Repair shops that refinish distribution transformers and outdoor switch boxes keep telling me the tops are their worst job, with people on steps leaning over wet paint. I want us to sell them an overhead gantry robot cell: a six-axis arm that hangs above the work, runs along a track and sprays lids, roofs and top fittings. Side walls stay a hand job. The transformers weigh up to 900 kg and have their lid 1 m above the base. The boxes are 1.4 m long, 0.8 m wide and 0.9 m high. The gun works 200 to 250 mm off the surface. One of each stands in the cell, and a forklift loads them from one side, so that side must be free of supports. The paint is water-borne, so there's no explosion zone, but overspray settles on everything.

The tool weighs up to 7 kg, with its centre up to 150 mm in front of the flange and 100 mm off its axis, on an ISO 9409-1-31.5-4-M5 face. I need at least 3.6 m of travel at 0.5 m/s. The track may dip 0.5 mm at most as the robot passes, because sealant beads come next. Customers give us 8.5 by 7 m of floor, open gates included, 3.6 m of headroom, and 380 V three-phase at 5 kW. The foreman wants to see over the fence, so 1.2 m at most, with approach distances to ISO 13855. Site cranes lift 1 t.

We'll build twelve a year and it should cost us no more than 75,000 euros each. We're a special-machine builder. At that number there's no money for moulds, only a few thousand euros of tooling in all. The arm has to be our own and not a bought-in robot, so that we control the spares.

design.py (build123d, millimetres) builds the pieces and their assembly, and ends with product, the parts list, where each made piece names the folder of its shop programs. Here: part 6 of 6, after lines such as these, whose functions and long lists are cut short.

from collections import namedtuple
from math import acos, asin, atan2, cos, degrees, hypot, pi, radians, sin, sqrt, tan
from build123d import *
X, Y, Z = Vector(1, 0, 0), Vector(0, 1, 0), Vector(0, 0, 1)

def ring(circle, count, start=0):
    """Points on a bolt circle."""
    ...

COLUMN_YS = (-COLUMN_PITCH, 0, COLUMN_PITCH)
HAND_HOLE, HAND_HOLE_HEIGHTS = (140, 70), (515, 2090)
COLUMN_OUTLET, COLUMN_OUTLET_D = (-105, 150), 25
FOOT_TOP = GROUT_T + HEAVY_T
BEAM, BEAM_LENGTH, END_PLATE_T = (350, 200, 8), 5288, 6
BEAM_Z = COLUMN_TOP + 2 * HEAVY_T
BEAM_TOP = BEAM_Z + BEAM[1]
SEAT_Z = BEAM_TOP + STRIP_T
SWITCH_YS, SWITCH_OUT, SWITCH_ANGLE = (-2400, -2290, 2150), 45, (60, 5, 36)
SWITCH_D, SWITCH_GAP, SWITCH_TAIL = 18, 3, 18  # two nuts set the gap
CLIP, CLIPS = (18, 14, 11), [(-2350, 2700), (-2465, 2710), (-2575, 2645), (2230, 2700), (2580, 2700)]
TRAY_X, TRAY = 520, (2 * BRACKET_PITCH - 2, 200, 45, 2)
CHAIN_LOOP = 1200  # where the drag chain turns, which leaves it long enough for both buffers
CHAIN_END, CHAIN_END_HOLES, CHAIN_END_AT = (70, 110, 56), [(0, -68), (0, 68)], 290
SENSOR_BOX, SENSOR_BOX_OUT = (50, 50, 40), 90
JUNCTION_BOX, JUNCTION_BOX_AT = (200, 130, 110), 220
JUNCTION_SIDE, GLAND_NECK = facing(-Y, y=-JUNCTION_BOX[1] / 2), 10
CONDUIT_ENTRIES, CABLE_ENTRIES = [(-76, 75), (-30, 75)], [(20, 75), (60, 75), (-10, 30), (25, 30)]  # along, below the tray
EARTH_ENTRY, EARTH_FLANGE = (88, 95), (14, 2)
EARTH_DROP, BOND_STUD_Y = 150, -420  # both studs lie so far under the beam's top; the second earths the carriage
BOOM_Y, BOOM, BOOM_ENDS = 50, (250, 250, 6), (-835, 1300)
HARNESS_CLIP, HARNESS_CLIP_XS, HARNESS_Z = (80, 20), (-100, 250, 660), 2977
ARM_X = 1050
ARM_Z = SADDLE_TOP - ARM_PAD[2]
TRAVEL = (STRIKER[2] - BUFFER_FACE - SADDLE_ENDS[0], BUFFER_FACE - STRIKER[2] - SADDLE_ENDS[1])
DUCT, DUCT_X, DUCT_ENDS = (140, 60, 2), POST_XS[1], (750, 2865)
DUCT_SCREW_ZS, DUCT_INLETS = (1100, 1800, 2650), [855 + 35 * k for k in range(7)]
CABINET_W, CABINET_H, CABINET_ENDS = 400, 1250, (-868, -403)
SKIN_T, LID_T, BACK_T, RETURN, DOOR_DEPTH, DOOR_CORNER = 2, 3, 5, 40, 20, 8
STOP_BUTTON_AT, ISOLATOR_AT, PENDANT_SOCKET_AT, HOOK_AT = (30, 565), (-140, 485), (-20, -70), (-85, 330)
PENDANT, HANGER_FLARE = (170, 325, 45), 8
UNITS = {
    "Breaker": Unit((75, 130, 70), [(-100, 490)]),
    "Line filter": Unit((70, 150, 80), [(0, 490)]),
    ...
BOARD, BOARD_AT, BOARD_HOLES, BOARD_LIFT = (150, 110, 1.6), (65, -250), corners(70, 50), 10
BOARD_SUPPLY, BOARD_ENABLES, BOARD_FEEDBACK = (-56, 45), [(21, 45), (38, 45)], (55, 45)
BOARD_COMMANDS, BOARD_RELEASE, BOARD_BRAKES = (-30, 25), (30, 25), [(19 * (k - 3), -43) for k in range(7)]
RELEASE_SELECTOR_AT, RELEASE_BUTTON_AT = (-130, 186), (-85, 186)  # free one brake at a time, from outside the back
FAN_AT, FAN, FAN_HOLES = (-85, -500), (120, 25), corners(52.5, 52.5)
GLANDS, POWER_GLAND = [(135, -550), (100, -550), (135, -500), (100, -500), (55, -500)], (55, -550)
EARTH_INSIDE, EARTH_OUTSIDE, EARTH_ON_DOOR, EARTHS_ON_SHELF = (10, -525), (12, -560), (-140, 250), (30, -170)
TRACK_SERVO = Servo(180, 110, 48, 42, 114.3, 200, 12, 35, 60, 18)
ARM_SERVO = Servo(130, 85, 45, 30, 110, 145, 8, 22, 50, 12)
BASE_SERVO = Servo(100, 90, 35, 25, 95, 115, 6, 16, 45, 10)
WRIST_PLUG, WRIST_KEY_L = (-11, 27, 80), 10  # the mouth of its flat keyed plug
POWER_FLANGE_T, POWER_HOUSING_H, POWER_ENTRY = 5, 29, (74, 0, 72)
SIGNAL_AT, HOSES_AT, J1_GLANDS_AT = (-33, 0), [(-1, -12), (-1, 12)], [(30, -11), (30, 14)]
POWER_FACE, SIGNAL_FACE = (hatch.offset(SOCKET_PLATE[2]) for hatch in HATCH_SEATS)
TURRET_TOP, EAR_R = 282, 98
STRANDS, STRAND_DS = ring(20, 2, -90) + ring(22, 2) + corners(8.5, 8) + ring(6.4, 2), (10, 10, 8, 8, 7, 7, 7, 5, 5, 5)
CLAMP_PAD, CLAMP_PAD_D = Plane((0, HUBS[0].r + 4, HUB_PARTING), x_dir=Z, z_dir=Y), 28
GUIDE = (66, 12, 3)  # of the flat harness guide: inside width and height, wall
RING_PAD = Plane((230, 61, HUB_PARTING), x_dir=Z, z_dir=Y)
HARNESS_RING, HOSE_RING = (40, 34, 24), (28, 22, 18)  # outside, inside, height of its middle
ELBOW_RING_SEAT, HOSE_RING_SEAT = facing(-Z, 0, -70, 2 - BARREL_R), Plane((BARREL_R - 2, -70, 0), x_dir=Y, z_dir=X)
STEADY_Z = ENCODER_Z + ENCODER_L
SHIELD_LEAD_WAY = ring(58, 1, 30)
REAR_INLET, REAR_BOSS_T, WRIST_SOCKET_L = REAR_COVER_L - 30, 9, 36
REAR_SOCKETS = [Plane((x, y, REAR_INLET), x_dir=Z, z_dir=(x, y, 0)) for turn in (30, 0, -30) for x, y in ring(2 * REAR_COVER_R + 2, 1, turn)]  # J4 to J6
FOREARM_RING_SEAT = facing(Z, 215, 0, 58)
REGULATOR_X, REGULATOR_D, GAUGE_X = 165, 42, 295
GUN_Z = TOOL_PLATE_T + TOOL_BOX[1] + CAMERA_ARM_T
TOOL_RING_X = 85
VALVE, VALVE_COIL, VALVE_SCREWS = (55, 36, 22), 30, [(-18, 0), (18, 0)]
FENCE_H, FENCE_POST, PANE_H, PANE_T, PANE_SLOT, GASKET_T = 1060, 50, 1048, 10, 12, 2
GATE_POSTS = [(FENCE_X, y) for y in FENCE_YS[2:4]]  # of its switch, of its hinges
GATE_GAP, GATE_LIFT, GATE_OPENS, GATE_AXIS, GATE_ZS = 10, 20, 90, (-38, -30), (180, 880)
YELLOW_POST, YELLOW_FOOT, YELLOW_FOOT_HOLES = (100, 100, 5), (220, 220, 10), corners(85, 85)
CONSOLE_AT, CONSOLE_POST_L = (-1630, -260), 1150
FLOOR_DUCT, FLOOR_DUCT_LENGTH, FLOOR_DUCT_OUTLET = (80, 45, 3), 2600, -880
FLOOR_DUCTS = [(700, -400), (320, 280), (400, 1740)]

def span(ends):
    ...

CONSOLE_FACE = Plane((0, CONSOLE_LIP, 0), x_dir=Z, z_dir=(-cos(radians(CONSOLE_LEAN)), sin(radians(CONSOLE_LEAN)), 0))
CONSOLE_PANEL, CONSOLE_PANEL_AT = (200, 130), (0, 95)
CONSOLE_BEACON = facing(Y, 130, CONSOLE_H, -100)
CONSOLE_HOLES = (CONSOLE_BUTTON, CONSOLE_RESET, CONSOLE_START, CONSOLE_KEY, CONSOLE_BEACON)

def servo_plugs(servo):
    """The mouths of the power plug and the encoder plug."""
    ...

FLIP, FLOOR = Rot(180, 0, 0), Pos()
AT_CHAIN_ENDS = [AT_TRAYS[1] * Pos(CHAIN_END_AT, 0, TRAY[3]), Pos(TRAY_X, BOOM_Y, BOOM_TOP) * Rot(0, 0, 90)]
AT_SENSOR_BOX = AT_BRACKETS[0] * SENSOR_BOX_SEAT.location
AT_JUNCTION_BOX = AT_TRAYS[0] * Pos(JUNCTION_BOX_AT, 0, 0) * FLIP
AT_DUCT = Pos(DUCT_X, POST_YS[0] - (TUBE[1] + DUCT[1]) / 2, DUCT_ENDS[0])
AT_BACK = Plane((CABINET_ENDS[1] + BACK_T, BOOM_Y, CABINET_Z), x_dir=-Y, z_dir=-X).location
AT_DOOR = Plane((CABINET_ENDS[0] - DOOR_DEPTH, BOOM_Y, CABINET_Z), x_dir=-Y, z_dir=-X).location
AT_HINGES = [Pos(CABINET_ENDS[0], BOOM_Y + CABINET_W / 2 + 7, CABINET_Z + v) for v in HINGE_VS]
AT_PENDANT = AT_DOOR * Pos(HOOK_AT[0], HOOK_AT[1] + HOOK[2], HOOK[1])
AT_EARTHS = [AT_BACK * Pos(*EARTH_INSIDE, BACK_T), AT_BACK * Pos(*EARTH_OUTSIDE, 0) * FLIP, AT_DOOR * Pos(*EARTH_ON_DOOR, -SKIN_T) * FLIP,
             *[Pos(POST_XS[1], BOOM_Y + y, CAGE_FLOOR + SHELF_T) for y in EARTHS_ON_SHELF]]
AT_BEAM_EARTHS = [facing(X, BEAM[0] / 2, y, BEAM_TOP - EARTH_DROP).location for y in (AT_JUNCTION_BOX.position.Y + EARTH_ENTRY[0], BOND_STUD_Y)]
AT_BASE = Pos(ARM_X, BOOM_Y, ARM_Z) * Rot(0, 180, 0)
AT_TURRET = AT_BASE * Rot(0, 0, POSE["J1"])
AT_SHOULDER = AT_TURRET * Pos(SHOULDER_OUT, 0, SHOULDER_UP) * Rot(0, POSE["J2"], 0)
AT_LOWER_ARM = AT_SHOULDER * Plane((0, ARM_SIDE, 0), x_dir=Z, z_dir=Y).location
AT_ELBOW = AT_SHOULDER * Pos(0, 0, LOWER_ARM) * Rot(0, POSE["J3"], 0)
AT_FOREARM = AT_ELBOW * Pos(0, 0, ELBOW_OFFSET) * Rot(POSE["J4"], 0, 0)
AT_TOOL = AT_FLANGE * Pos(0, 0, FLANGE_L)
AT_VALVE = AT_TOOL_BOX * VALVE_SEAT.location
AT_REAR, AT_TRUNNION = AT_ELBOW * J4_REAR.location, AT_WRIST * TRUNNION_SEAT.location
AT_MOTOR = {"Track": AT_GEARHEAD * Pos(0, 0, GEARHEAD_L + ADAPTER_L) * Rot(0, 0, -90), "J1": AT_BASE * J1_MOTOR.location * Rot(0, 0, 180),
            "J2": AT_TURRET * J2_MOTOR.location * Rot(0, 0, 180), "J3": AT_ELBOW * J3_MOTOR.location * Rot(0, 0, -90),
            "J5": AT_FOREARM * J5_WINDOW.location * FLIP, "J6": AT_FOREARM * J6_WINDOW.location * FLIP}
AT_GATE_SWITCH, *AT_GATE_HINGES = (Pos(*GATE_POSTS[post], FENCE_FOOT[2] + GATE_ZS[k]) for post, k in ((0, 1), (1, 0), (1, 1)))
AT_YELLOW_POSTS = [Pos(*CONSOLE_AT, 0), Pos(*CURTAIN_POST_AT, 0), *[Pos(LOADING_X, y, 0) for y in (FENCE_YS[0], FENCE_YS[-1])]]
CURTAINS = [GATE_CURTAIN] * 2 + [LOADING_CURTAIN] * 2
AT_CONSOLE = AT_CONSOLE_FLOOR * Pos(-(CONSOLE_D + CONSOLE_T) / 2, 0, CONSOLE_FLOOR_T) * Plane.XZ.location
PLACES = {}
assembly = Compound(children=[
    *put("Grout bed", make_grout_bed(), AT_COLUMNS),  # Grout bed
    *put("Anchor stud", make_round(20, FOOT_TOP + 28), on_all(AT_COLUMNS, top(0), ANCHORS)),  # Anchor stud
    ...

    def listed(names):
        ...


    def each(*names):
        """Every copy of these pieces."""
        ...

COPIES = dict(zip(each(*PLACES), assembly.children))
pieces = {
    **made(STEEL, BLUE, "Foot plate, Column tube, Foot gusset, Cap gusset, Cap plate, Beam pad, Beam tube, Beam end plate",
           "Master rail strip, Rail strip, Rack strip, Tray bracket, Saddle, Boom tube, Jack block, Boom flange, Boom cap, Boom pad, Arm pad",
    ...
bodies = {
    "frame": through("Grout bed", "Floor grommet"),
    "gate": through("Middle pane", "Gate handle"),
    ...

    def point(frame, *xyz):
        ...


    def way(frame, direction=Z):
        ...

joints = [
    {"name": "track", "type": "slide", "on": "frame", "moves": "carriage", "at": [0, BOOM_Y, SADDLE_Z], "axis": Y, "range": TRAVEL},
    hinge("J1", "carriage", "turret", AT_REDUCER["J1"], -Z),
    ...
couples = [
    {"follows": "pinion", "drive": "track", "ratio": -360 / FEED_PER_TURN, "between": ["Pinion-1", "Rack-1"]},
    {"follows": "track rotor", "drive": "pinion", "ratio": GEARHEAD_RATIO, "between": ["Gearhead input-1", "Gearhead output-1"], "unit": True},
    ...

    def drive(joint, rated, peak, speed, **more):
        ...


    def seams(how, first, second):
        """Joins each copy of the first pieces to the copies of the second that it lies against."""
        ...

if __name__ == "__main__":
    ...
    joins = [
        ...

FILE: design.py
        *seams("weld", "Cabinet side", "Cabinet floor, Cabinet lid, Cabinet back, Seal rail, Hinge pin half"),
        *seams("weld", "Cabinet door", "Hinge socket half"),
        *seams("weld", "Console post, Curtain post, Loading post", "Post foot, Console floor"),
        *seams("weld", "Console cheek", "Console floor, Console hood, Console back"),
        *seams("weld", "Pallet header, Pallet tie", "Pallet runner, Pallet leg"),
        *seams("weld", "Pallet leg", "Pallet runner"),
        *seams("weld", "Cradle beam", "Cradle leg, Cradle tie"),
        *seams("weld", "Anchor lug", "Pallet tie, Cradle leg"),
        *seams("rests", "Transformer, Equipment box", "Pallet runner, Cradle beam"),
        *seams("glue", "Long pane, Short pane", "Glazing gasket, Long top channel, Short top channel"),  # glazing silicone
        *seams("glue", "Glazing gasket", "Fence post, Gate post"),
        *seams("clamp", "Gate hinge clamp, Gate handle", "Middle pane"),
        *seams("glue", "Door seal", "Cabinet door"),
        *seams("glue", "Anchor stud", "Grout bed"),  # set in resin and grout
        *seams("press", "Clinch nut", "Cabinet side"),
        *seams("press", "Base dowel, Diamond pin", "Arm base"),
        *seams("press", "Rail datum pin, Rack pin, End stop pin, Block datum pin", "Master rail strip, Rack strip, Saddle"),
        *seams("press", "Base edge bush, Forearm edge bush", "Base guard tube, Forearm guard tube"),
        *seams("glue", "Cross bearing outer", "Wrist trunnion"),  # retaining compound, as on the next three
        ["J4 motor rotor-1", "Rotor shaft-1", "glue"], ["J4 motor stator-1", "Elbow housing-1", "glue"], ["Trunnion bearing outer-1", "Forearm-1", "glue"],
        *seams("press", "Cross bearing inner", "Cross shaft"),
        ["Rotor bearing inner-1", "Rotor shaft-1", "press"],
        ["Trunnion bearing inner-1", "Wrist trunnion-1", "press"], ["Steady bush-1", "Steady plate-1", "press"],
        ["Centring pin-1", "Tool plate-1", "press"], ["Tool dowel-1", "Tool flange-1", "press"],
        ["Harness grommet-1", "Base guard tube-1", "press"], ["Base guard tube-1", "Turret-1", "glue"], ["Forearm guard tube-1", "Forearm-1", "glue"],
        ["Touch panel-1", "Console hood-1", "snap"], ["Console plug-1", "Console back-1", "snap"],
        ["Pendant-1", "Pendant hook-1", "rests"],
    ]

    # ======== Order of assembly

    def fit(names, side=Z, travel=120):
        """Pieces or single copies, coming from that side."""
        copies = [copy for name in listed([names]) for copy in (each(name) if name in PLACES else [name])]
        return {"put": copies, "from": side, "travel": travel}

    def drive_in(*names, travel=60, axis=Z):
        """Screws and the like, each along its own axis; those that point the same way share a step."""
        steps = []
        for name in listed(names):
            ways = {}
            for copy in each(name) if name in PLACES else [name]:
                ways.setdefault(tuple(round(v, 6) for v in way(COPIES[copy].location, axis)), []).append(copy)
            steps += [{"put": copies, "from": side, "travel": travel} for side, copies in ways.items()]
        return steps

    def group(name, *steps):
        return {"group": name, "steps": list(steps)}

    def hang(leaf, hinge_at, lift):
        """A door is lowered on to its pins while it stands open, and then shut."""
        return {"put": [leaf], "turn": {"at": hinge_at, "axis": -Z, "angle": 80}, "path": [Z * lift, X * -200]}

    def motor(joint):
        return f"{joint} motor stator, {joint} motor rotor, {joint} brake, {joint} encoder"

    def gear(joint):
        return ", ".join(name for name in PLACES if pieces[name].get("bought") == pieces[f"{joint} reducer case"]["bought"])

    FAR, AHEAD = way(AT_TURRET, Y), way(AT_FOREARM, X)

    def column(k):
        return group(f"column {k}", fit(f"Foot plate-{k}"), fit(f"Column tube-{k}"), fit(f"Cap plate-{k}"),
                     *drive_in(*[f"Foot gusset-{4 * k - n}" for n in range(4)], *[f"Cap gusset-{2 * k - n}" for n in range(2)], axis=X))

    def through_console_back(nut):
        free = point(COPIES[nut].location, 0, 0, -45)
        inside = point(PLACES["Console plug"][0], 0, 0, -60)
        return {"put": [nut], "path": [free - COPIES[nut].position, inside - free, X * 200]}

    order = [
        fit("Anchor stud, Floor stud"),
        *[step for k in (1, 2, 3) for step in (column(k), fit(f"@column {k}"))],
        *drive_in("Levelling screw, Anchor washer, Anchor nut", travel=80),  # the nuts stay snug, so that the columns can be set to the beam
        group("beam", fit("Beam tube"), fit("Beam pad", -Z), *drive_in("Beam end plate"), fit("Master rail strip, Rail strip, Rack strip"),
              fit("Tray bracket, Beam earth stud", X)),
        fit("@beam"), *drive_in("Cap bolt"),
        fit("Rail datum pin"), fit("Profile rail"), *drive_in("Rail screw"), fit("Rack"), *drive_in("Rack screw, Rack pin"),
        {"put": each("Grout bed"), "in_place": "poured"},  # once the rails are level; the anchor nuts are tightened when it has set
        fit("Rail block-1, Rail block-3", -Y, 2500), fit("Rail block-2, Rail block-4", Y, 2400),
        fit("End stop"), *drive_in("End stop screw, End stop pin, Buffer", travel=100),
        fit("Switch bracket, Cable clip", -X), *drive_in("Switch bracket screw, Limit switch, Switch nut, Sensor box, Sensor box screw"),
        *drive_in("Chain tray, Tray screw, Junction box, Junction box screw, Chain fixed end, Fixed end screw, Tray nut, Column grommet"),
        *drive_in("Conduit gland, Box gland, Beam earth nut"),
        group("saddle", fit("Saddle"), fit("Jack block"), fit("Boom tube"), fit("Saddle rib", Z, 300), fit("Boom flange", -X), fit("Boom cap", X),
              fit("Boom pad"), fit("Arm pad, Block datum pin, Brush holder", -Z), fit("Rack brush", -Z)),
        fit("@saddle"), *drive_in("Block screw, Striker, Striker screw, Rack lubricator, Harness clip, Chain moving end, Moving end screw"),
        group("track drive", fit("Gearhead case, Gearhead output, Gearhead input"), fit("Drive plate", -Z), *drive_in("Gearhead screw"),
              fit("Pinion", -Z), *drive_in("Pinion washer, Pinion screw"), fit(motor("Track")), *drive_in("Track motor screw", travel=200)),
        {"put": ["@track drive"], "path": [[-6, 0, 0], [0, 0, 450]]}, *drive_in("Jack nut, Jack screw, Drive plate washer, Drive plate screw"),
        group("cage", fit("Cage sill-1"), fit("Cage tie-1, Cage tie-2, Cage tie-3", Y), fit("Cage sill-2", Y), fit("Cage shelf"), fit("Earth stud-4, Earth stud-5"),
              fit("Cage post, Duct post"), fit("Cage tie-4, Cage tie-5", X), *[fit(f"Cage rung-{k + 1}", Y if k > 3 else -Y) for k in range(8)],
              fit("Cage top rail"), fit("Cage brace-1", -Y), fit("Cage brace-2", Y), fit("Cage tie-6, Cage tie-7, Cage tie-8"),
              fit("Cage lug", -Z), fit("Head plate", -X), fit("Cage roof")),
        fit("@cage", -X, 1400), *drive_in("Head bolt, Lug screw", travel=40), fit("Cable duct", -Y), *drive_in("Duct screw, Duct plug, Duct grommet", travel=80),
        group("cabinet", fit("Cabinet side-1"), *drive_in("Clinch nut"), fit("Cabinet floor", -Z), fit("Cabinet side-2", Y), fit("Cabinet back", X),
              fit("Cabinet lid"), fit("Seal rail", -X), fit("Hinge pin half", Y), *drive_in("Earth stud-1, Earth stud-2, Earth nut-1, Earth nut-2"),
              *drive_in(*UNITS, "Unit screw, Standoff, Brake board, Board screw, Fan, Fan screw, Gland, Gland nut, Power gland, Power gland nut",
                        "Release selector, Release button, Release nut, Inlet filter", *each("Filter screw")[:4], travel=520)),
        fit("@cabinet", -X, 700), *drive_in("Cabinet screw, Earth nut-4, Earth nut-5, Outlet filter", travel=30), *drive_in(*each("Filter screw")[4:], travel=30),
        group("door", fit("Cabinet door"), fit("Hinge socket half", Y), fit("Earth stud-3", X), fit("Door seal", X),
              fit("Stop button, Isolator, Pendant socket, Pendant hook", -X), fit("Door nut", X), *drive_in("Hook screw, Hook nut, Earth nut-3", travel=20)),
        hang("@door", AT_HINGES[0].position, 22), *drive_in("Door lock"),
        {"put": each("Pendant, Pendant screen"), "path": [[0, 0, 26], [-120, 0, 0]]},
        group("turret", fit("Turret"), fit("Base guard tube", -Z, 500), fit("Harness grommet", -Z, 25), fit(gear("J1"), Z, 220), *drive_in("J1 case screw"),
              *drive_in("Turret grease plug, J2 stop pin")),
        group("J1 drive", fit(motor("J1")), fit("Base motor plate"), *drive_in("J1 motor screw", travel=160), fit("J1 small pulley"), *drive_in("J1 set screw-2")),
        group("J4 drive", fit(gear("J4")), fit("Rotor shaft", -AHEAD), *drive_in("Rotor set screw"), fit("J4 motor rotor", -AHEAD),
              fit("Rotor bearing inner, Rotor bearing outer", -AHEAD)),
        *[group(f"{joint} drive", fit(motor(joint)), *drive_in(f"Motor plate-{k}", *[f"Wrist motor screw-{4 * k - n}" for n in range(4)],
                                                              f"Motor pulley-{k}, Pulley set screw-{k + 2}")) for k, joint in ((1, "J5"), (2, "J6"))],
        group("J6 gear", fit(gear("J6")), fit("Mitre gear-2"), *drive_in("Mitre set screw-2")),
        group("shaft", fit("Cross shaft"), fit("Cross bearing inner-1, Cross bearing outer-1", FAR), fit("Mitre shim", FAR),
              *drive_in("Shaft key-1"), fit("Mitre gear-1", FAR), *drive_in("Mitre set screw-1")),
        group("trunnion", fit("Wrist trunnion"), fit("Trunnion bearing inner, Trunnion bearing outer", FAR), fit("@shaft", FAR),
              fit("Cross bearing inner-2, Cross bearing outer-2", -FAR), *drive_in("Shaft key-2")),
        group("rear cover", fit("Rear cover"), *drive_in("Wrist socket"),
              *[{"put": [nut], "path": [way(COPIES[nut].location) * -25, AHEAD * 130]} for nut in each("Wrist socket nut")]),
        group("arm", fit("Arm base"), fit("Base dowel, Diamond pin"), *drive_in("J1 stop pin"), fit("@turret", -Z, 200), *drive_in("J1 output screw", travel=180),
              fit("J1 large pulley"), *drive_in("J1 set screw-1, Base edge bush", travel=20), fit("@J1 drive", -Z, 200),
              {"put": ["J1 belt-1"], "in_place": "wound"},  # each belt goes over its motor's pulley, then slides onto the open side of the other
              *drive_in("J1 plate washer, J1 plate screw", travel=160),
              *drive_in("Socket plate, Signal plate, Socket plate screw, Power socket, Power socket screw"),
              *drive_in("Hose coupling, J1 encoder gland, J1 power gland"),
              fit(gear("J2"), FAR, 160), *drive_in("J2 case screw"), fit(motor("J2"), -FAR), *drive_in("J2 motor screw, Input screw-1", travel=180),
              fit("Lower arm", FAR), *drive_in("J2 output screw, Harness guide, Harness ring", travel=100),
              group("elbow", fit("Elbow housing"), fit(gear("J3"), FAR, 220), *drive_in("J3 case screw"), fit(motor("J3"), -FAR),
                    *drive_in("J3 motor screw, Input screw-2", travel=180), fit("J4 motor stator", -AHEAD), fit("@J4 drive", AHEAD, 220),
                    *drive_in("J4 case screw"), fit("End shield", -AHEAD), *drive_in("End shield screw"), fit("J4 brake, J4 brake hub, J4 brake disc", -AHEAD),
                    fit("J4 encoder, J4 encoder ring", -AHEAD), *drive_in("Steady plate, Steady bush, J4 brake screw, Encoder set screw"),
                    *drive_in("Elbow grease plug, J3 stop pin, Elbow harness ring, Elbow hose ring")),
              fit("@elbow", -FAR), *drive_in("J3 output screw, Hub cap, Hub cap screw", travel=100),
              fit("Forearm", AHEAD), *drive_in("J4 output screw", travel=420), fit("Forearm guard tube", -AHEAD, 260),
              *drive_in("Forearm edge bush, Fork plug", travel=420), *drive_in("Forearm hose ring"),
              fit("@rear cover", -AHEAD), *drive_in("Rear cover screw", travel=140), fit("@J5 drive", FAR, 140), fit("@J6 drive", -FAR, 140),
              fit("Wrist body", AHEAD), fit(gear("J5"), FAR), *drive_in("J5 case screw, J5 output screw", travel=120),
              fit("@trunnion", -FAR), *drive_in("Trunnion screw"), fit("@J6 gear", -Z), *drive_in("J6 case screw, Flange adapter, J6 output screw, Tool flange, Flange screw"),
              *drive_in("Wrist pulley-1, Wrist pulley-2, Pulley set screw-1, Pulley set screw-2"),
              {"put": ["J5 belt-1", "J6 belt-1"], "in_place": "wound"}, *drive_in("Motor plate screw, Side cover, Side cover screw")),
        fit("@arm", -Z, 300), *[{"put": each("Base bolt")[k::2], "path": [Z * -60, Y * side]} for k, side in enumerate((-300, 300))],
        *drive_in("Base socket, Power plug, Tool dowel"), group("tool plate", fit("Tool plate"), fit("Centring pin, Tool hose ring")), fit("@tool plate", -Z),
        *drive_in("Tool box, Tool screw", travel=130), fit("Spray valve", way(AT_TOOL, X)),
        *drive_in("Valve screw, Regulator, Regulator screw, Gauge", travel=130),
        *drive_in("Camera arm, Spray gun, Gun screw, Camera, Camera screw", travel=80),
        group("pallet", fit("Pallet runner-1, Pallet runner-2, Pallet runner-3, Pallet runner-4"), fit("Pallet tie"), fit("Pallet leg"),
              fit("Pallet header"), fit("Pallet runner-5, Pallet runner-6, Pallet runner-7, Pallet runner-8"),
              {**fit("Anchor lug", -Z), "put": each("Anchor lug")[:4]}),
        group("cradle", fit("Cradle beam-1"), fit("Cradle tie", Y), fit("Cradle beam-2", Y), fit("Cradle leg", -Z),
              {**fit("Anchor lug", -Z), "put": each("Anchor lug")[4:]}),
        fit("Floor duct"), fit("Cross duct"), fit("Floor grommet"), fit("@pallet"), fit("@cradle"),
        group("console", fit("Post foot-1"), fit("Console post"), fit("Console floor"), fit("Console cheek"), fit("Console hood", Z, 300),
              fit("Console back", X), *drive_in("Console stop button, Reset button, Start button, Mode switch, Beacon"),
              *map(through_console_back, each("Console nut")), *drive_in("Touch panel, Console plug")),
        fit("@console"), fit("Post foot-2, Post foot-3, Post foot-4"), fit("Curtain post, Loading post"),
        *drive_in("Light curtain, Loading curtain, Curtain screw, Post grommet"),
        *[step for k, post in enumerate(each("Fence post, Gate post"), 1) for step in (
            group(f"post {k}", fit(post), fit(f"Fence foot-{k}", -Z), *drive_in(*[f"Fence post screw-{4 * k - n}" for n in range(4)])), fit(f"@post {k}"))],
        *drive_in(*each("Floor washer, Floor nut")), fit("Glazing gasket", Z, 1100), fit("Long pane, Short pane", Z, 1100),

        fit("Gate hinge pin, Gate switch", -X), *drive_in("Gate screw"),
        group("gate", fit("Middle pane"), fit("Gate hinge clamp", Y), fit("Gate handle", -Y)), hang("@gate", point(AT_GATE_HINGES[0], *GATE_AXIS, 0), 32),
        fit("Long top channel, Short top channel, Fence cap"), *drive_in("Fence cap screw"), fit("Transformer, Equipment box"),
    ]

    # ======== Cables and hoses
    # Rail       source                                   volts     amps
    # mains      floor conduit, isolator, breaker, filter 380 3~ PE 16
    # drives     both contactors in series, amplifiers    380 3~    16
    # logic      line filter, ahead of the contactors     380 2~    1
    # DC link    both amplifiers, one braking resistor    540 DC    4
    # control    power supply                             24 DC     10
    # brakes     power supply, fuse on the brake board    24 DC     4
    # cell       power supply, fuse on the terminal strip 24 DC     2
    # encoders   amplifiers; each counts turns unpowered  5 DC      1
    # Load                             driver or input                           cable
    # track motor, 16 A peak           track amplifier                           track power, 4 x 1.5 + 2 x 0.75
    # track encoder                    track amplifier                           track encoder
    # logic of both amplifiers         line filter; stays live through a stop    a control lead each, 2 x 1.5
    # the track's braking energy       arm amplifier's chopper and resistor      DC link lead, 2 x 1.5
    # J1 to J3 motors, 14 A peak       arm amplifier, axes 1 to 3                arm power, then each motor's lead, 4 x 1.5 + 2 x 0.5
    # J4 to J6 motors, 3 A peak        arm amplifier, axes 4 to 6                arm power, then a hybrid lead, 4 x 0.75 + 4 x 0.14, and a wrist socket
    # J1 to J3 encoders                arm amplifier, axes 1 to 3                arm signals, then each encoder's lead
    # J4 to J6 encoders                arm amplifier, axes 4 to 6                a screened pair each, in arm power and the hybrid lead
    # brakes of the track, J1 to J6    a relay each on the brake board           a lead each to its amplifier's plug, then the motor's cable
    # those relays                     motion controller, outputs 2 to 8         command lead
    # their supply                     two safety relay contacts in series       two enable leads; the feedback lead reports a welded contact
    # one brake freed by hand          release selector and button, held down    release leads
    # home switch                      motion controller, input 1                switch lead, cell signals, terminal strip
    # door, console and pendant stops, safety relay, which drops both            door leads, pendant cable; switch, gate, curtain and
    # limit switches, gate switch,     contactors and both enable contacts       console leads, floor conduit, cell signals, terminal strip
    # both curtains, reset, mode key
    # camera, spray valve              motion controller, network and output 1   arm signals, camera lead, looped on to the valve
    # touch panel, start, beacon       motion controller                         console leads, floor conduit, cell signals
    # fan                              power supply                              fan lead
    # Arm power holds 9 x 1.5 and 9 x 0.75 for the motors, 12 x 0.25 for the brakes, three pairs and a 2.5 earth core.
    # Cell signals holds 2 x 0.75, which feed switches, gate, curtains and console, and 22 x 0.14 for their signals.
    # Earth: the mains core goes straight to the cabinet's stud, and a second conductor of 10 mm2 runs from the beam through
    # the chain to the cage; the door has a stud of its own, and each motor an earth core.
    # Air, 6 bar, filtered at its supply: floor duct, chain, base union, J1's bore, regulator, valve, gun. It also opens the gun's needle.
    # Water-borne paint comes the same way to the gun

    BLACK, GREY, ORANGE, GREEN, RED = "black rubber", "#85878a plastic", "#e2541c plastic", "#2f7f46 plastic", "#b02020 plastic"

    def run(body, frame, *points):
        return [(body, point(frame, *p)) for p in points]

    def cable(d, finish, *runs, bend=5):
        """A cable along corner points; each corner is rounded over so many diameters."""
        corner_points, through = sum(runs, []), []
        legs = [b - a for (_, a), (_, b) in zip(corner_points, corner_points[1:])]
        room = [leg.length / (2 if 0 < k < len(legs) - 1 else 1) for k, leg in enumerate(legs)]
        reach = [0, *[min(bend * d, *pair) for pair in zip(room, room[1:])], 0]
        for k, ((body, a), (next_body, b)) in enumerate(zip(corner_points, corner_points[1:])):
            heading = legs[k].normalized()
            start, end = a + heading * reach[k], b - heading * reach[k + 1]
            through += [[body, start, heading], [next_body, end, heading]][(end - start).length < 1:]
        return {"d": d, "finish": finish, "through": through}

    def beside(route, offset):
        """The corners of a strand that starts at this offset from the middle of a bundle."""
        headings, strand = [(b - a).normalized() for (_, a), (_, b) in zip(route, route[1:])], []
        for (body, corner), before, after in zip(route, headings[:1] + headings, headings + headings[-1:]):
            offset = offset - before * offset.dot(before + after) / before.dot(before + after)
            strand.append((body, corner + offset))
        return strand

    def fixed(*points):
        return run("frame", FLOOR, *points)

    def carried(*points):
        return run("carriage", FLOOR, *points)

    # ---- In the cabinet each lead leaves its terminal square and crosses at a level of its own
    LEVELS = iter(range(285, 420, 3))

    def terminal(name, across=0, up=0, k=0):
        (u, v), depth = UNITS[name].places[k], UNITS[name].size[2]
        return u + across, v + up, BACK_T + depth

    def on_door(at, neck_length, across=0):
        return at[0] + across, at[1], BACK_T + span(CABINET_ENDS) + DOOR_DEPTH - neck_length

    def on_back(at, depth, across=0):
        return at[0] + across, at[1], depth

    def on_board(x, y):
        return BOARD_AT[0] + x, BOARD_AT[1] + y, BACK_T + BOARD_LIFT + BOARD[2]

    def jumper(a, b, level=None):
        """A lead that starts on the door hangs in a loop by the hinges, so that the door can open."""
        level, by_hinges = level or next(LEVELS), 25 - CABINET_W / 2
        loop = [(by_hinges, a[1] - 80), (by_hinges, a[1] - 240), (by_hinges + 130, a[1] - 240)] if a[2] > CABINET_W else []
        return run("carriage", AT_BACK, a, *[(*at, level) for at in (a[:2], *loop, b[:2])], b)

    # ---- Lanes 0 to 6 run through the duct to the boom's side: the second earth conductor, then a cable from each gland
    LANE_PITCH, LANE_GLANDS = 16, dict(enumerate([*GLANDS[:2], POWER_GLAND, *GLANDS[2:]], 1))
    BOOM_SIDE, DUCT_FRONT = BOOM_Y - BOOM[0] / 2 - HARNESS_CLIP[1] / 2 - 3, DUCT_X + 140

    def lane_z(lane):
        return HARNESS_Z + LANE_PITCH * (2 - lane)

    def up_duct(lane):
        x, y, inlet = DUCT_X - 58 + LANE_PITCH * lane, AT_DUCT.position.Y, DUCT_INLETS[lane]
        return carried((DUCT_FRONT, y, inlet), (x, y, inlet), (x, y, lane_z(lane)), (-225, y, lane_z(lane)))

    def from_cabinet(lane, start):
        return jumper(start, (*LANE_GLANDS[lane], AT_BACK.position.X - DUCT_FRONT)) + up_duct(lane)

    def to_boom(lane):
        return carried((-180, BOOM_SIDE, lane_z(lane)))

    def chain(across):
        low, high = (at.position.Z + CHAIN_END[2] / 2 for at in AT_CHAIN_ENDS)
        x, r = TRAY_X + across, (high - low) / 2
        turns = [radians(11.25 + 22.5 * k) for k in range(8)]
        return carried((x, BOOM_Y + 200, high)) + fixed(*[(x, CHAIN_LOOP + r * sin(a) / cos(turns[0]), low + r + r * cos(a) / cos(turns[0])) for a in turns])

    def down_chain(lane, across):
        low, high = (at.position.Z + CHAIN_END[2] / 2 for at in AT_CHAIN_ENDS)
        x = TRAY_X + across
        return carried((x, BOOM_SIDE, lane_z(lane)), (x, BOOM_SIDE, high)) + chain(across) + fixed((x, -100, low))

    def into_junction_box(entry, x):
        """Square through a gland, from that distance off the beam's middle."""
        y, z = AT_JUNCTION_BOX.position.Y + entry[0], BEAM_TOP - entry[1]
        return fixed((x, y, z), (TRAY_X - JUNCTION_BOX[1] / 2 + GLAND_NECK + 3, y, z))

    def to_junction_box(k, across):
        y, x = AT_JUNCTION_BOX.position.Y + CABLE_ENTRIES[k][0], TRAY_X - 170
        return fixed((TRAY_X + across, y + 380 - 70 * k, BEAM_TOP + 58), (x, y + 170 - 70 * k, BEAM_TOP + 58)) + into_junction_box(CABLE_ENTRIES[k], x)

    def in_base(*points):
        return run("carriage", AT_BASE, *points)

    def at_hatch(face, at, *depths):
        return run("carriage", AT_BASE * face.location, *[(*at, depth) for depth in depths])

    def off_boom(lane):
        x = ARM_X - 190 - LANE_PITCH * lane
        return carried((x, BOOM_SIDE, lane_z(lane)), (x, BOOM_SIDE, ARM_Z - 40))

    def to_signal_plate(lane, at, mouth):
        """Down from the boom, through a service loop in front of the base, and round its far side."""
        s = 10 * lane
        return off_boom(lane) + in_base((185 + s, -40, 250), (175 + s, 70, 250), (150 + s, 175, 62 + at[1])) + at_hatch(SIGNAL_FACE, at, 106, mouth)

    def to_plug(body, joint, servo, k, out=55):
        x, y, z = servo_plugs(servo)[k]
        return run(body, AT_MOTOR[joint], (x + out, y, z), (x, y, z))

    def to_track_plug(k, out, radius):
        x, _, z = servo_plugs(TRACK_SERVO)[k]
        return run("carriage", AT_MOTOR["Track"], (x - radius, out, z), (x - radius, radius, z))

    def up_near_column(side, entry):
        y, hole, x, over = COLUMN_YS[0] + 12 * side, FOOT_TOP + HAND_HOLE_HEIGHTS[1], 345 + 22 * side, BEAM_TOP + 14
        return fixed((0, y, 0), (0, y, hole - 60), (300, y, hole + 40), (x, -2520, 2390), (x, -2680, 2600), (x, -2680, over), (x, -1600, over),
                     (x, AT_JUNCTION_BOX.position.Y + entry[0], over + 60)) + into_junction_box(entry, x)

    def down_middle_column(side):
        (duct_x, duct_y), hole, s = FLOOR_DUCTS[0], FOOT_TOP + HAND_HOLE_HEIGHTS[1], 5.5 * side
        x, z = COLUMN_OUTLET[0] + s, FOOT_TOP + COLUMN_OUTLET[1]
        return fixed((525, -200 - s, BEAM_TOP + 62), (330, -200 - s, BEAM_TOP + 62), (245, 20 - s, BEAM_Z + 60), (245, 20 - s, hole), (x, 20 - s, hole), (x, 20, z),
                     (x, -150, z), (duct_x + FLOOR_DUCT_OUTLET, duct_y - s, 120), (duct_x + FLOOR_DUCT_OUTLET, duct_y - s, 9),
                     (duct_x + FLOOR_DUCT_LENGTH / 2, duct_y - 4 * s, 9))

    def from_switch(k, *clips, lift=0):
        x, y, end = -BEAM[0] / 2 - CLIP[2], SWITCH_YS[k], (BEAM_LENGTH / 2 + 20) * (1 if k == 2 else -1)
        through_clips = [(x, CLIPS[c][0] + step * end / abs(end), CLIPS[c][1] + lift) for c in clips for step in (-20, 20)]
        return fixed(*[(-BEAM[0] / 2 - SWITCH_OUT, y, SEAT_Z - drop) for drop in (SWITCH_TAIL, 55)], *through_clips, (x, end, through_clips[-1][2]))

    def to_sensor_box(across):
        return run("frame", AT_SENSOR_BOX, (-70 + across, across, 30), (-SENSOR_BOX[0] / 2, across, 30))

    def along_brackets(start, entry):
        x, y = BEAM[0] / 2 + SENSOR_BOX_OUT, AT_JUNCTION_BOX.position.Y + entry[0]
        return fixed((x, start, BEAM_TOP + 25), (x, start * 0.9, BEAM_TOP + 3), (x, y + (260 if start > 0 else -120), BEAM_TOP + 3)) + into_junction_box(entry, x)

    def to_stud(body, stud):
        return run(body, stud, (0, 0, 60), (0, 0, 12))

    # ---- Ten strands pass the hollow J1; eight of them wrap round J2. Each is tied to the guide and to every ring, and each joint has a loop of its own
    HARNESS_BEND = 50
    J2_POWER, J3_POWER, AIR, PAINT, J4_LEAD, J5_LEAD, J6_LEAD, CAMERA, J3_ENCODER, J2_ENCODER = range(len(STRANDS))
    SOURCES = ([(POWER_FACE, (x, -11), -8) for x in (33, 21)] + [(SIGNAL_FACE, at, -12) for at in HOSES_AT]
               + [(POWER_FACE, (x, -11), -8) for x in (10, 1, -8)] + [(SIGNAL_FACE, (SIGNAL_AT[0] + x, -9), -12) for x in (-6, 0, 6)])
    ROW = [PAINT, J5_LEAD, J4_LEAD, J3_POWER, J3_ENCODER, CAMERA, J6_LEAD, AIR]
    SHOULDER_LOOP = (run("turret", AT_TURRET, (0, 0, TURRET_TOP - 30), (0, 0, 325), (55, -75, 315), (285, -60, 315))
                     + run("lower arm", AT_SHOULDER, (135, 40, -135)))
    ELBOW_LOOP = (run("lower arm", AT_LOWER_ARM * RING_PAD.location, *[(x, y, HARNESS_RING[2]) for x, y in ((0, -55), (0, 55), (-95, 55))])
                  + run("lower arm", AT_SHOULDER, (-50, 30, 210))
                  + run("elbow", AT_ELBOW * ELBOW_RING_SEAT.location, *[(0, y, HARNESS_RING[2]) for y in (-90, 50)]))
    TOOL_LOOPS = (run("elbow", AT_ELBOW * HOSE_RING_SEAT.location, *[(0, y, HOSE_RING[2]) for y in (-70, 55)])
                  + run("elbow", AT_FOREARM, (280, -120, -125))
                  + run("forearm", AT_FOREARM, (375, -120, -25), (335, -120, 76))
                  + run("forearm", AT_FOREARM * FOREARM_RING_SEAT.location, *[(0, y, HOSE_RING[2]) for y in (-120, 170)])
                  + run("forearm", AT_FOREARM, (300, 270, 20), (440, 270, 20))
                  + run("flange", AT_TOOL, *[(TOOL_RING_X, y, -HOSE_RING[2]) for y in (170, -70)]))
    # With the gun on, the controller keeps J5 within -100 to 60 and J6 within 135 degrees either way: the regulator then clears
    # the forearm, and the loops are long enough. LIMITS are those of the bare flange.

    def strand(k, *runs):
        """From its socket, under the J1 belt and up the guard tube."""
        (a, b), (face, at, depth), d = STRANDS[k], SOURCES[k], STRAND_DS[k]
        turn, level = depth - 3.6 * d, 16 - a
        past_belt = at_hatch(face, (at[0] - 12, -40), turn) if k == PAINT else []
        return cable(d, BLACK, at_hatch(face, at, depth, turn), past_belt, in_base((a - 80, b, level), (a, b, level), (a, b, 86)), *runs, bend=HARNESS_BEND / d)

    def to_elbow(k):
        widths = [STRAND_DS[n] + 0.5 for n in ROW]
        across = sum(widths[:ROW.index(k)]) + (STRAND_DS[k] - sum(widths)) / 2
        flat = run("lower arm", AT_LOWER_ARM * CLAMP_PAD.location, *[(across, y, GUIDE[2] + GUIDE[1] / 2) for y in (-55 - across / 2, 85)])
        return beside(SHOULDER_LOOP, way(AT_TURRET, STRANDS[k])) + flat + beside(ELBOW_LOOP, way(AT_SHOULDER, STRANDS[k][::-1]))

    def to_angled_plug(k):
        x, _, z = servo_plugs(ARM_SERVO)[k]
        return run("elbow", AT_MOTOR["J3"], *[(110, 0, z - 55)][:k], (x - 6, 0, z - (16, 9)[k]))

    def at_wrist_socket(k, *depths):
        return run("elbow", AT_REAR * REAR_SOCKETS[k].location, *[(0, 0, depth) for depth in depths])

    def down_j4(*levels):
        return run("elbow", AT_REAR, *[(*SHIELD_LEAD_WAY[0], z) for z in levels])

    def to_wrist_motor(joint, k, across, *points):
        x, y, z = WRIST_PLUG
        return (at_wrist_socket(k, -14) + run("elbow", AT_REAR, (0, across, REAR_INLET)) + run("forearm", AT_REAR, (0, across, -192))
                + run("forearm", AT_FOREARM, *points) + run("forearm", AT_MOTOR[joint], (x - 22, y, z), WRIST_PLUG))

    def to_tool(k, place, *points):
        offset = way(AT_ELBOW, ring(10, 3)[place])
        return to_elbow(k) + run("elbow", AT_ELBOW, (85, -115, -120 + 9 * place)) + beside(TOOL_LOOPS, offset) + run("flange", AT_TOOL, *points)

    def to_valve(across, end=VALVE[0] / 2):
        return run("flange", AT_VALVE, (VALVE[0] + 10, across, VALVE[2] / 2), (end, across, VALVE[2] / 2))

    def up_post(k, across):
        return run("frame", AT_YELLOW_POSTS[k], (0, across, 0))

    def to_console(across, face, depth, at=(0, 0)):
        top_of_post = run("frame", AT_YELLOW_POSTS[0], (0, across, CONSOLE_POST_L + 20))
        return up_post(0, across) + top_of_post + run("frame", AT_CONSOLE * face.location, (*at, -depth - 45), (*at, -depth))

    def to_curtain(k):
        x, (size, z, outlet) = YELLOW_POST[0] / 2 + 30, CURTAINS[k]
        return up_post(k, 0) + run("frame", AT_YELLOW_POSTS[k], (0, 0, z + outlet), (x, 0, z + outlet), (x, 0, z - size[1] / 2))

    def down_gate_post():
        (x, y), slot = GATE_POSTS[0], (FENCE_POST - PANE_SLOT) / 2
        return fixed((x - slot, y, AT_GATE_SWITCH.position.Z - 35), (x - slot, y, 25), (x - 80, y, 25), (x - 80, y, 0))

    HOOK_U, HOOK_V = HOOK_AT[0], HOOK_AT[1] + 14
    PENDANT_COILS = run("carriage", AT_DOOR, (HOOK_U, -480, 90), (-300, -760, 130), (-40, -880, 130), (70, -500, 70), (20, HOOK_V, 14), (-190, HOOK_V, 14),
                        (-150, -620, 100), (0, -760, 110), (150, -420, 50), (40, HOOK_V, 28), (-205, HOOK_V, 28), (-190, -480, 60), (-20, -600, 40),
                        (PENDANT_SOCKET_AT[0], -300, 24), (PENDANT_SOCKET_AT[0], PENDANT_SOCKET_AT[1] - 110, 24))

    cables = [
        *[cable(20, BLACK, up_near_column(side, entry), bend=6) for side, entry in zip((-1, 1), CONDUIT_ENTRIES)],  # mains and cell signals, in conduit
        *[cable(8, GREY, down_middle_column(side)[::-1], down_chain(lane, 15 + 4.5 * side)[::-1], to_signal_plate(lane, HOSES_AT[lane], 24))
          for lane, side in enumerate((1, -1))],  # air, paint
        *[cable(22, BLACK, run("carriage", AT_CHAIN_ENDS[1], (0, -x, 28)), chain(x), run("frame", AT_CHAIN_ENDS[0], (0, -x, 28))) for x in (-36, 36)],  # the chain's two rows of links
        cable(7, GREEN, to_stud("carriage", AT_EARTHS[4])[::-1], carried((DUCT_FRONT, -125, 805)), up_duct(0), to_boom(0), down_chain(0, -21),
              fixed((TRAY_X - 21, -330, BEAM_TOP + 56), (290, BOND_STUD_Y, BEAM_TOP + 56), (290, BOND_STUD_Y, BEAM_TOP - EARTH_DROP)),
              to_stud("frame", AT_BEAM_EARTHS[1])),  # second earth conductor
        cable(11, GREY, from_cabinet(1, on_door(ISOLATOR_AT, 50, -5)), to_boom(1), down_chain(1, -11), to_junction_box(0, -11)),  # mains
        cable(10, GREY, from_cabinet(2, terminal("Terminal strip")), to_boom(2), down_chain(2, 0.5), to_junction_box(1, 0.5)),  # cell signals
        cable(18, BLACK, from_cabinet(3, terminal("Arm amplifier", 40, -90)), to_boom(3), off_boom(3),
              in_base((245, 70, 120), (245, 20, 270), (165, -100, 205), (140, -141, 62)),
              run("carriage", AT_BASE * POWER_FACE.location, POWER_ENTRY), bend=3.8),  # arm power
        cable(12, BLACK, from_cabinet(4, terminal("Arm amplifier", 110, -90)), to_boom(4), to_signal_plate(4, SIGNAL_AT, 56)),  # arm signals
        cable(11, ORANGE, from_cabinet(5, terminal("Track amplifier", -20, -60)), carried((-80, -310, 2905), (140, -320, 2890)), to_track_plug(0, 195, 22), bend=4),  # track power
        cable(8, ORANGE, from_cabinet(6, terminal("Track amplifier", 20, -60)), carried((-80, -290, 2880), (120, -300, 2870)), to_track_plug(1, 175, 12), bend=3.5),  # track encoder
        cable(5, BLACK, from_switch(0, 1, 2, lift=3), to_sensor_box(10)), cable(5, BLACK, from_switch(1, 0, 2, lift=-3), to_sensor_box(-10)),
        cable(6, BLACK, run("frame", AT_SENSOR_BOX, (SENSOR_BOX[0] / 2, 0, 25)), along_brackets(AT_SENSOR_BOX.position.Y - 25, CABLE_ENTRIES[2])),
        cable(6, BLACK, from_switch(2, 3, 4), fixed((BEAM[0] / 2 + SENSOR_BOX_OUT, BEAM_LENGTH / 2 + 20, CLIPS[4][1])), along_brackets(BEAM_LENGTH / 2 + 20, CABLE_ENTRIES[3])),
        cable(10, BLACK, at_hatch(POWER_FACE, (-J1_GLANDS_AT[0][0], J1_GLANDS_AT[0][1]), -8), at_hatch(SIGNAL_FACE, J1_GLANDS_AT[0], 70), in_base((-300, 110, 150)),
              to_plug("carriage", "J1", BASE_SERVO, 0, 45)),
        cable(5, BLACK, at_hatch(SIGNAL_FACE, (SIGNAL_AT[0], 11), -12, -32), at_hatch(SIGNAL_FACE, J1_GLANDS_AT[1], -32, 48), in_base((-260, 80, 200)),
              to_plug("carriage", "J1", BASE_SERVO, 1, 30)),
        *[strand(k, run("turret", AT_TURRET, (*STRANDS[k], 345)), to_plug("turret", "J2", ARM_SERVO, plug, 65)) for plug, k in enumerate((J2_POWER, J2_ENCODER))],
        *[strand(k, to_elbow(k), to_angled_plug(plug)) for plug, k in enumerate((J3_POWER, J3_ENCODER))],
        *[strand(k, to_elbow(k), run("elbow", AT_ELBOW, (-110, -120, -75 - 9 * socket)), at_wrist_socket(socket, WRIST_SOCKET_L + 45, WRIST_SOCKET_L))
          for socket, k in enumerate((J4_LEAD, J5_LEAD, J6_LEAD))],
        cable(5, BLACK, at_wrist_socket(0, -12, -28), down_j4(STEADY_Z + 4)),  # to the plug on the J4 encoder
        cable(5, BLACK, down_j4(STEADY_Z, -11)),  # and on to the brake and the winding
        cable(6, BLACK, to_wrist_motor("J5", 1, -3.2, (190, -10, 38), (252, -28, 38)), bend=4),
        cable(6, BLACK, to_wrist_motor("J6", 2, 3.2), bend=4),
        strand(AIR, to_tool(AIR, 0, (REGULATOR_X, -70, -25), (REGULATOR_X, -REGULATOR_D / 2, -25))),
        strand(PAINT, to_tool(PAINT, 1, (50, -70, GUN_Z + 25), (50, -20, GUN_Z + 25))),
        strand(CAMERA, to_tool(CAMERA, 2, (160, -80, -10), (290, -50, -10), (300, 0, GUN_Z + 14), (265, 0, GUN_Z + 14))),
        cable(8, GREY, run("flange", AT_TOOL, (REGULATOR_X, REGULATOR_D / 2, -25), (REGULATOR_X, 80, -25), (REGULATOR_X, 80, 39)), to_valve(-9)),  # air
        cable(8, GREY, to_valve(9)[::-1], run("flange", AT_TOOL, (140, 80, 80), (88, 70, GUN_Z + 25), (88, 20, GUN_Z + 25))),  # air
        cable(4, BLACK, run("flange", AT_TOOL, (215, 12, GUN_Z + 14), (215, 40, GUN_Z + 14)), to_valve(34, VALVE_COIL / 2)),  # the valve's coil
        cable(4, GREY, run("flange", AT_TOOL, (REGULATOR_X + REGULATOR_D / 2, 0, -25), (GAUGE_X - 5, 0, -25))),
        cable(9, GREY, run("carriage", AT_PENDANT, (0, -30 - PENDANT[1], PENDANT[2] / 2)), PENDANT_COILS, bend=9),
        *[cable(6, BLACK, to_curtain(k)) for k in range(len(CURTAINS))], cable(5, BLACK, down_gate_post(), bend=4),
        cable(6, BLACK, to_console(16, CONSOLE_BEACON, 14)), cable(6, BLACK, to_console(9, CONSOLE_FACE, 32, CONSOLE_PANEL_AT)),
        *[cable(5, BLACK, to_console(across, button, 40)) for across, button in zip((-16, -10, -4, 2), CONSOLE_HOLES)],
        *[cable(7, BLACK, jumper(a, b)) for a, b in (
            (on_door(ISOLATOR_AT, 50, 5), terminal("Breaker", 10, 45)), (terminal("Breaker", 0, -45), terminal("Line filter", 0, 55)),
            (terminal("Line filter", 15, -55), terminal("Power supply", 0, 45)), (terminal("Line filter", -15, -55), terminal("Contactor", 0, 25)),
            (terminal("Contactor", 0, -25), terminal("Contactor", 0, 25, 1)), (terminal("Contactor", 8, -25, 1), terminal("Arm amplifier", -40, 100)),
            (terminal("Contactor", -8, -25, 1), terminal("Track amplifier", -30, 60)), (terminal("Arm amplifier", -20, -100), terminal("Braking resistor", -40)),
            (terminal("Line filter", 5, -55), terminal("Arm amplifier", -10, 100)), (terminal("Line filter", -5, -55), terminal("Track amplifier", 30, 60)),  # control leads
            (terminal("Arm amplifier", -135, -100), terminal("Track amplifier", -40, 20)))],  # DC link lead
        *[cable(4, RED, jumper(a, b)) for a, b in (
            (terminal("Power supply", 15, -45), terminal("Motion controller", 10, 60)), (terminal("Power supply", -15, -45), terminal("Safety relay", 10, 35)),
            (terminal("Power supply", 5, -45), on_board(*BOARD_SUPPLY)), (terminal("Power supply", -5, -45), on_back(FAN_AT, BACK_T + FAN[1])),
            (on_door(STOP_BUTTON_AT, 40), terminal("Safety relay", -10, 35)), (terminal("Safety relay", -10, 10), terminal("Contactor")),
            (terminal("Safety relay", -10, -10), terminal("Contactor", k=1)),
            *[(terminal("Safety relay", across, -35), on_board(*plug)) for across, plug in zip((-10, 0, 10), [*BOARD_ENABLES, BOARD_FEEDBACK])],
            (terminal("Safety relay", 10), terminal("Motion controller", -20)), (on_door(PENDANT_SOCKET_AT, 20), terminal("Motion controller", -20, -60)),
            (terminal("Motion controller", 0, -60), terminal("Arm amplifier", 110, 100)), (terminal("Arm amplifier", -110, -100), terminal("Track amplifier", 0, 60)),
            (terminal("Terminal strip", -25), terminal("Safety relay", 10, -20)), (terminal("Terminal strip", 25), terminal("Motion controller", 20, -60)),
            (on_door(PENDANT_SOCKET_AT, 20, 6), terminal("Safety relay", 0, 20)), (terminal("Motion controller", 10, -40), on_board(*BOARD_COMMANDS)),
            (on_board(BOARD_RELEASE[0] + 18, BOARD_RELEASE[1]), on_back(RELEASE_BUTTON_AT, 40, 5)),
            (on_back(RELEASE_BUTTON_AT, 40, -5), on_back(RELEASE_SELECTOR_AT, 40, 5)), (on_back(RELEASE_SELECTOR_AT, 40, -5), on_board(*BOARD_RELEASE)),
            (on_board(*BOARD_BRAKES[0]), terminal("Track amplifier", 30, 20)), (terminal("Power supply", -15, -30), terminal("Terminal strip", -12)))],
        *[cable(4, RED, jumper(on_board(*at), terminal("Arm amplifier", BOARD_AT[0] + at[0], -118), 245)) for at in BOARD_BRAKES[1:]],  # arm brakes
        *[cable(4, GREEN, jumper(start, on_back(EARTH_INSIDE, BACK_T + 8, across))) for start, across in (  # earth: the mains core, the filter, the door
            (on_back(LANE_GLANDS[1], GLAND_NECK, -4), -5), (terminal("Line filter"), 0), (on_door(EARTH_ON_DOOR, SKIN_T + 12), 5))],
        cable(7, GREEN, run("carriage", AT_EARTHS[1], (0, 0, 12), (0, 0, 50)), to_stud("carriage", AT_EARTHS[3])),  # cabinet to cage
        cable(7, GREEN, run("frame", AT_JUNCTION_BOX * JUNCTION_SIDE.location, (*EARTH_ENTRY, 0), (*EARTH_ENTRY, 150)), to_stud("frame", AT_BEAM_EARTHS[0])),  # frame earth
    ]

    product = {
        "name": "Overhead gantry robot work cell with an inverted six-axis arm",
        "yearly": 12,
        "pieces": pieces,
        "bodies": bodies,
        "joins": joins,
        "joints": joints,
        "couples": couples,
        "stops": [{"joint": "track", "at": end, "between": pair} for end, *pair in zip(TRAVEL, each("Striker"), each("Buffer"))]
        + [{"joint": "gate", "at": 0, "between": ["Gate handle-1", "Gate switch-1"]},
           {"joint": "gate", "at": GATE_OPENS, "between": ["Gate hinge clamp-1", "Gate hinge pin-1"]}],
        "drives": [drive("track", 2300, 6000, 650), drive("J1", 300, 800, 220), drive("J2", 400, 1000, 200), drive("J3", 167, 410, 220),
                   drive("J4", 34, 74, 410), drive("J5", 22, 43, 410), drive("J6", 10, 30, 450, **{"with": "J5"})],
        "tools": [{"on": "Tool flange-1", "at": AT_TOOL.position, "payload_kg": 7}],
        "cables": cables,
        "order": order,
        "tolerances": {"together": [["End stop", "Rack strip"]]},  # like the rack, the stops are pinned once they are screwed down
        "show": [
            {"move": {"track": 420, "J1": -10, "J2": 44, "J3": -92, "J5": 48}, "seconds": 1},
            {"move": {"track": 900}, "seconds": 1, "steady": True},
            {"move": {"track": 500, "J2": 10, "J3": -10, "J5": 0}, "seconds": 0.8, "steady": True},
            {"move": {"track": -1380, "J1": -170, "J6": -20}, "seconds": 2.9, "steady": True},
            {"move": {"J2": 39, "J3": -56, "J5": 17}, "seconds": 0.5},
            {"move": {"track": -1860}, "seconds": 0.8, "steady": True},
            {"move": {"J2": 21, "J3": -50, "J5": 29}, "seconds": 0.4},
            {"move": {"track": -1460}, "seconds": 0.7, "steady": True},
            {"move": {"J2": 62, "J3": -58, "J4": 50, "J5": -18, "J6": 40}, "seconds": 0.8},
        ],
        "stands": False,  # anchored; the studs' lengths in the floor are left off
        "mounted": each("Anchor stud, Floor stud, Grout bed, Fence foot, Post foot, Floor duct, Cross duct, Anchor lug"),
        # The mass is an estimate for the machine with its fence, glass, grout, console and pallets.
        "spec": {"grams": 2500000, "volts": 380, "watts": 5000},
    }
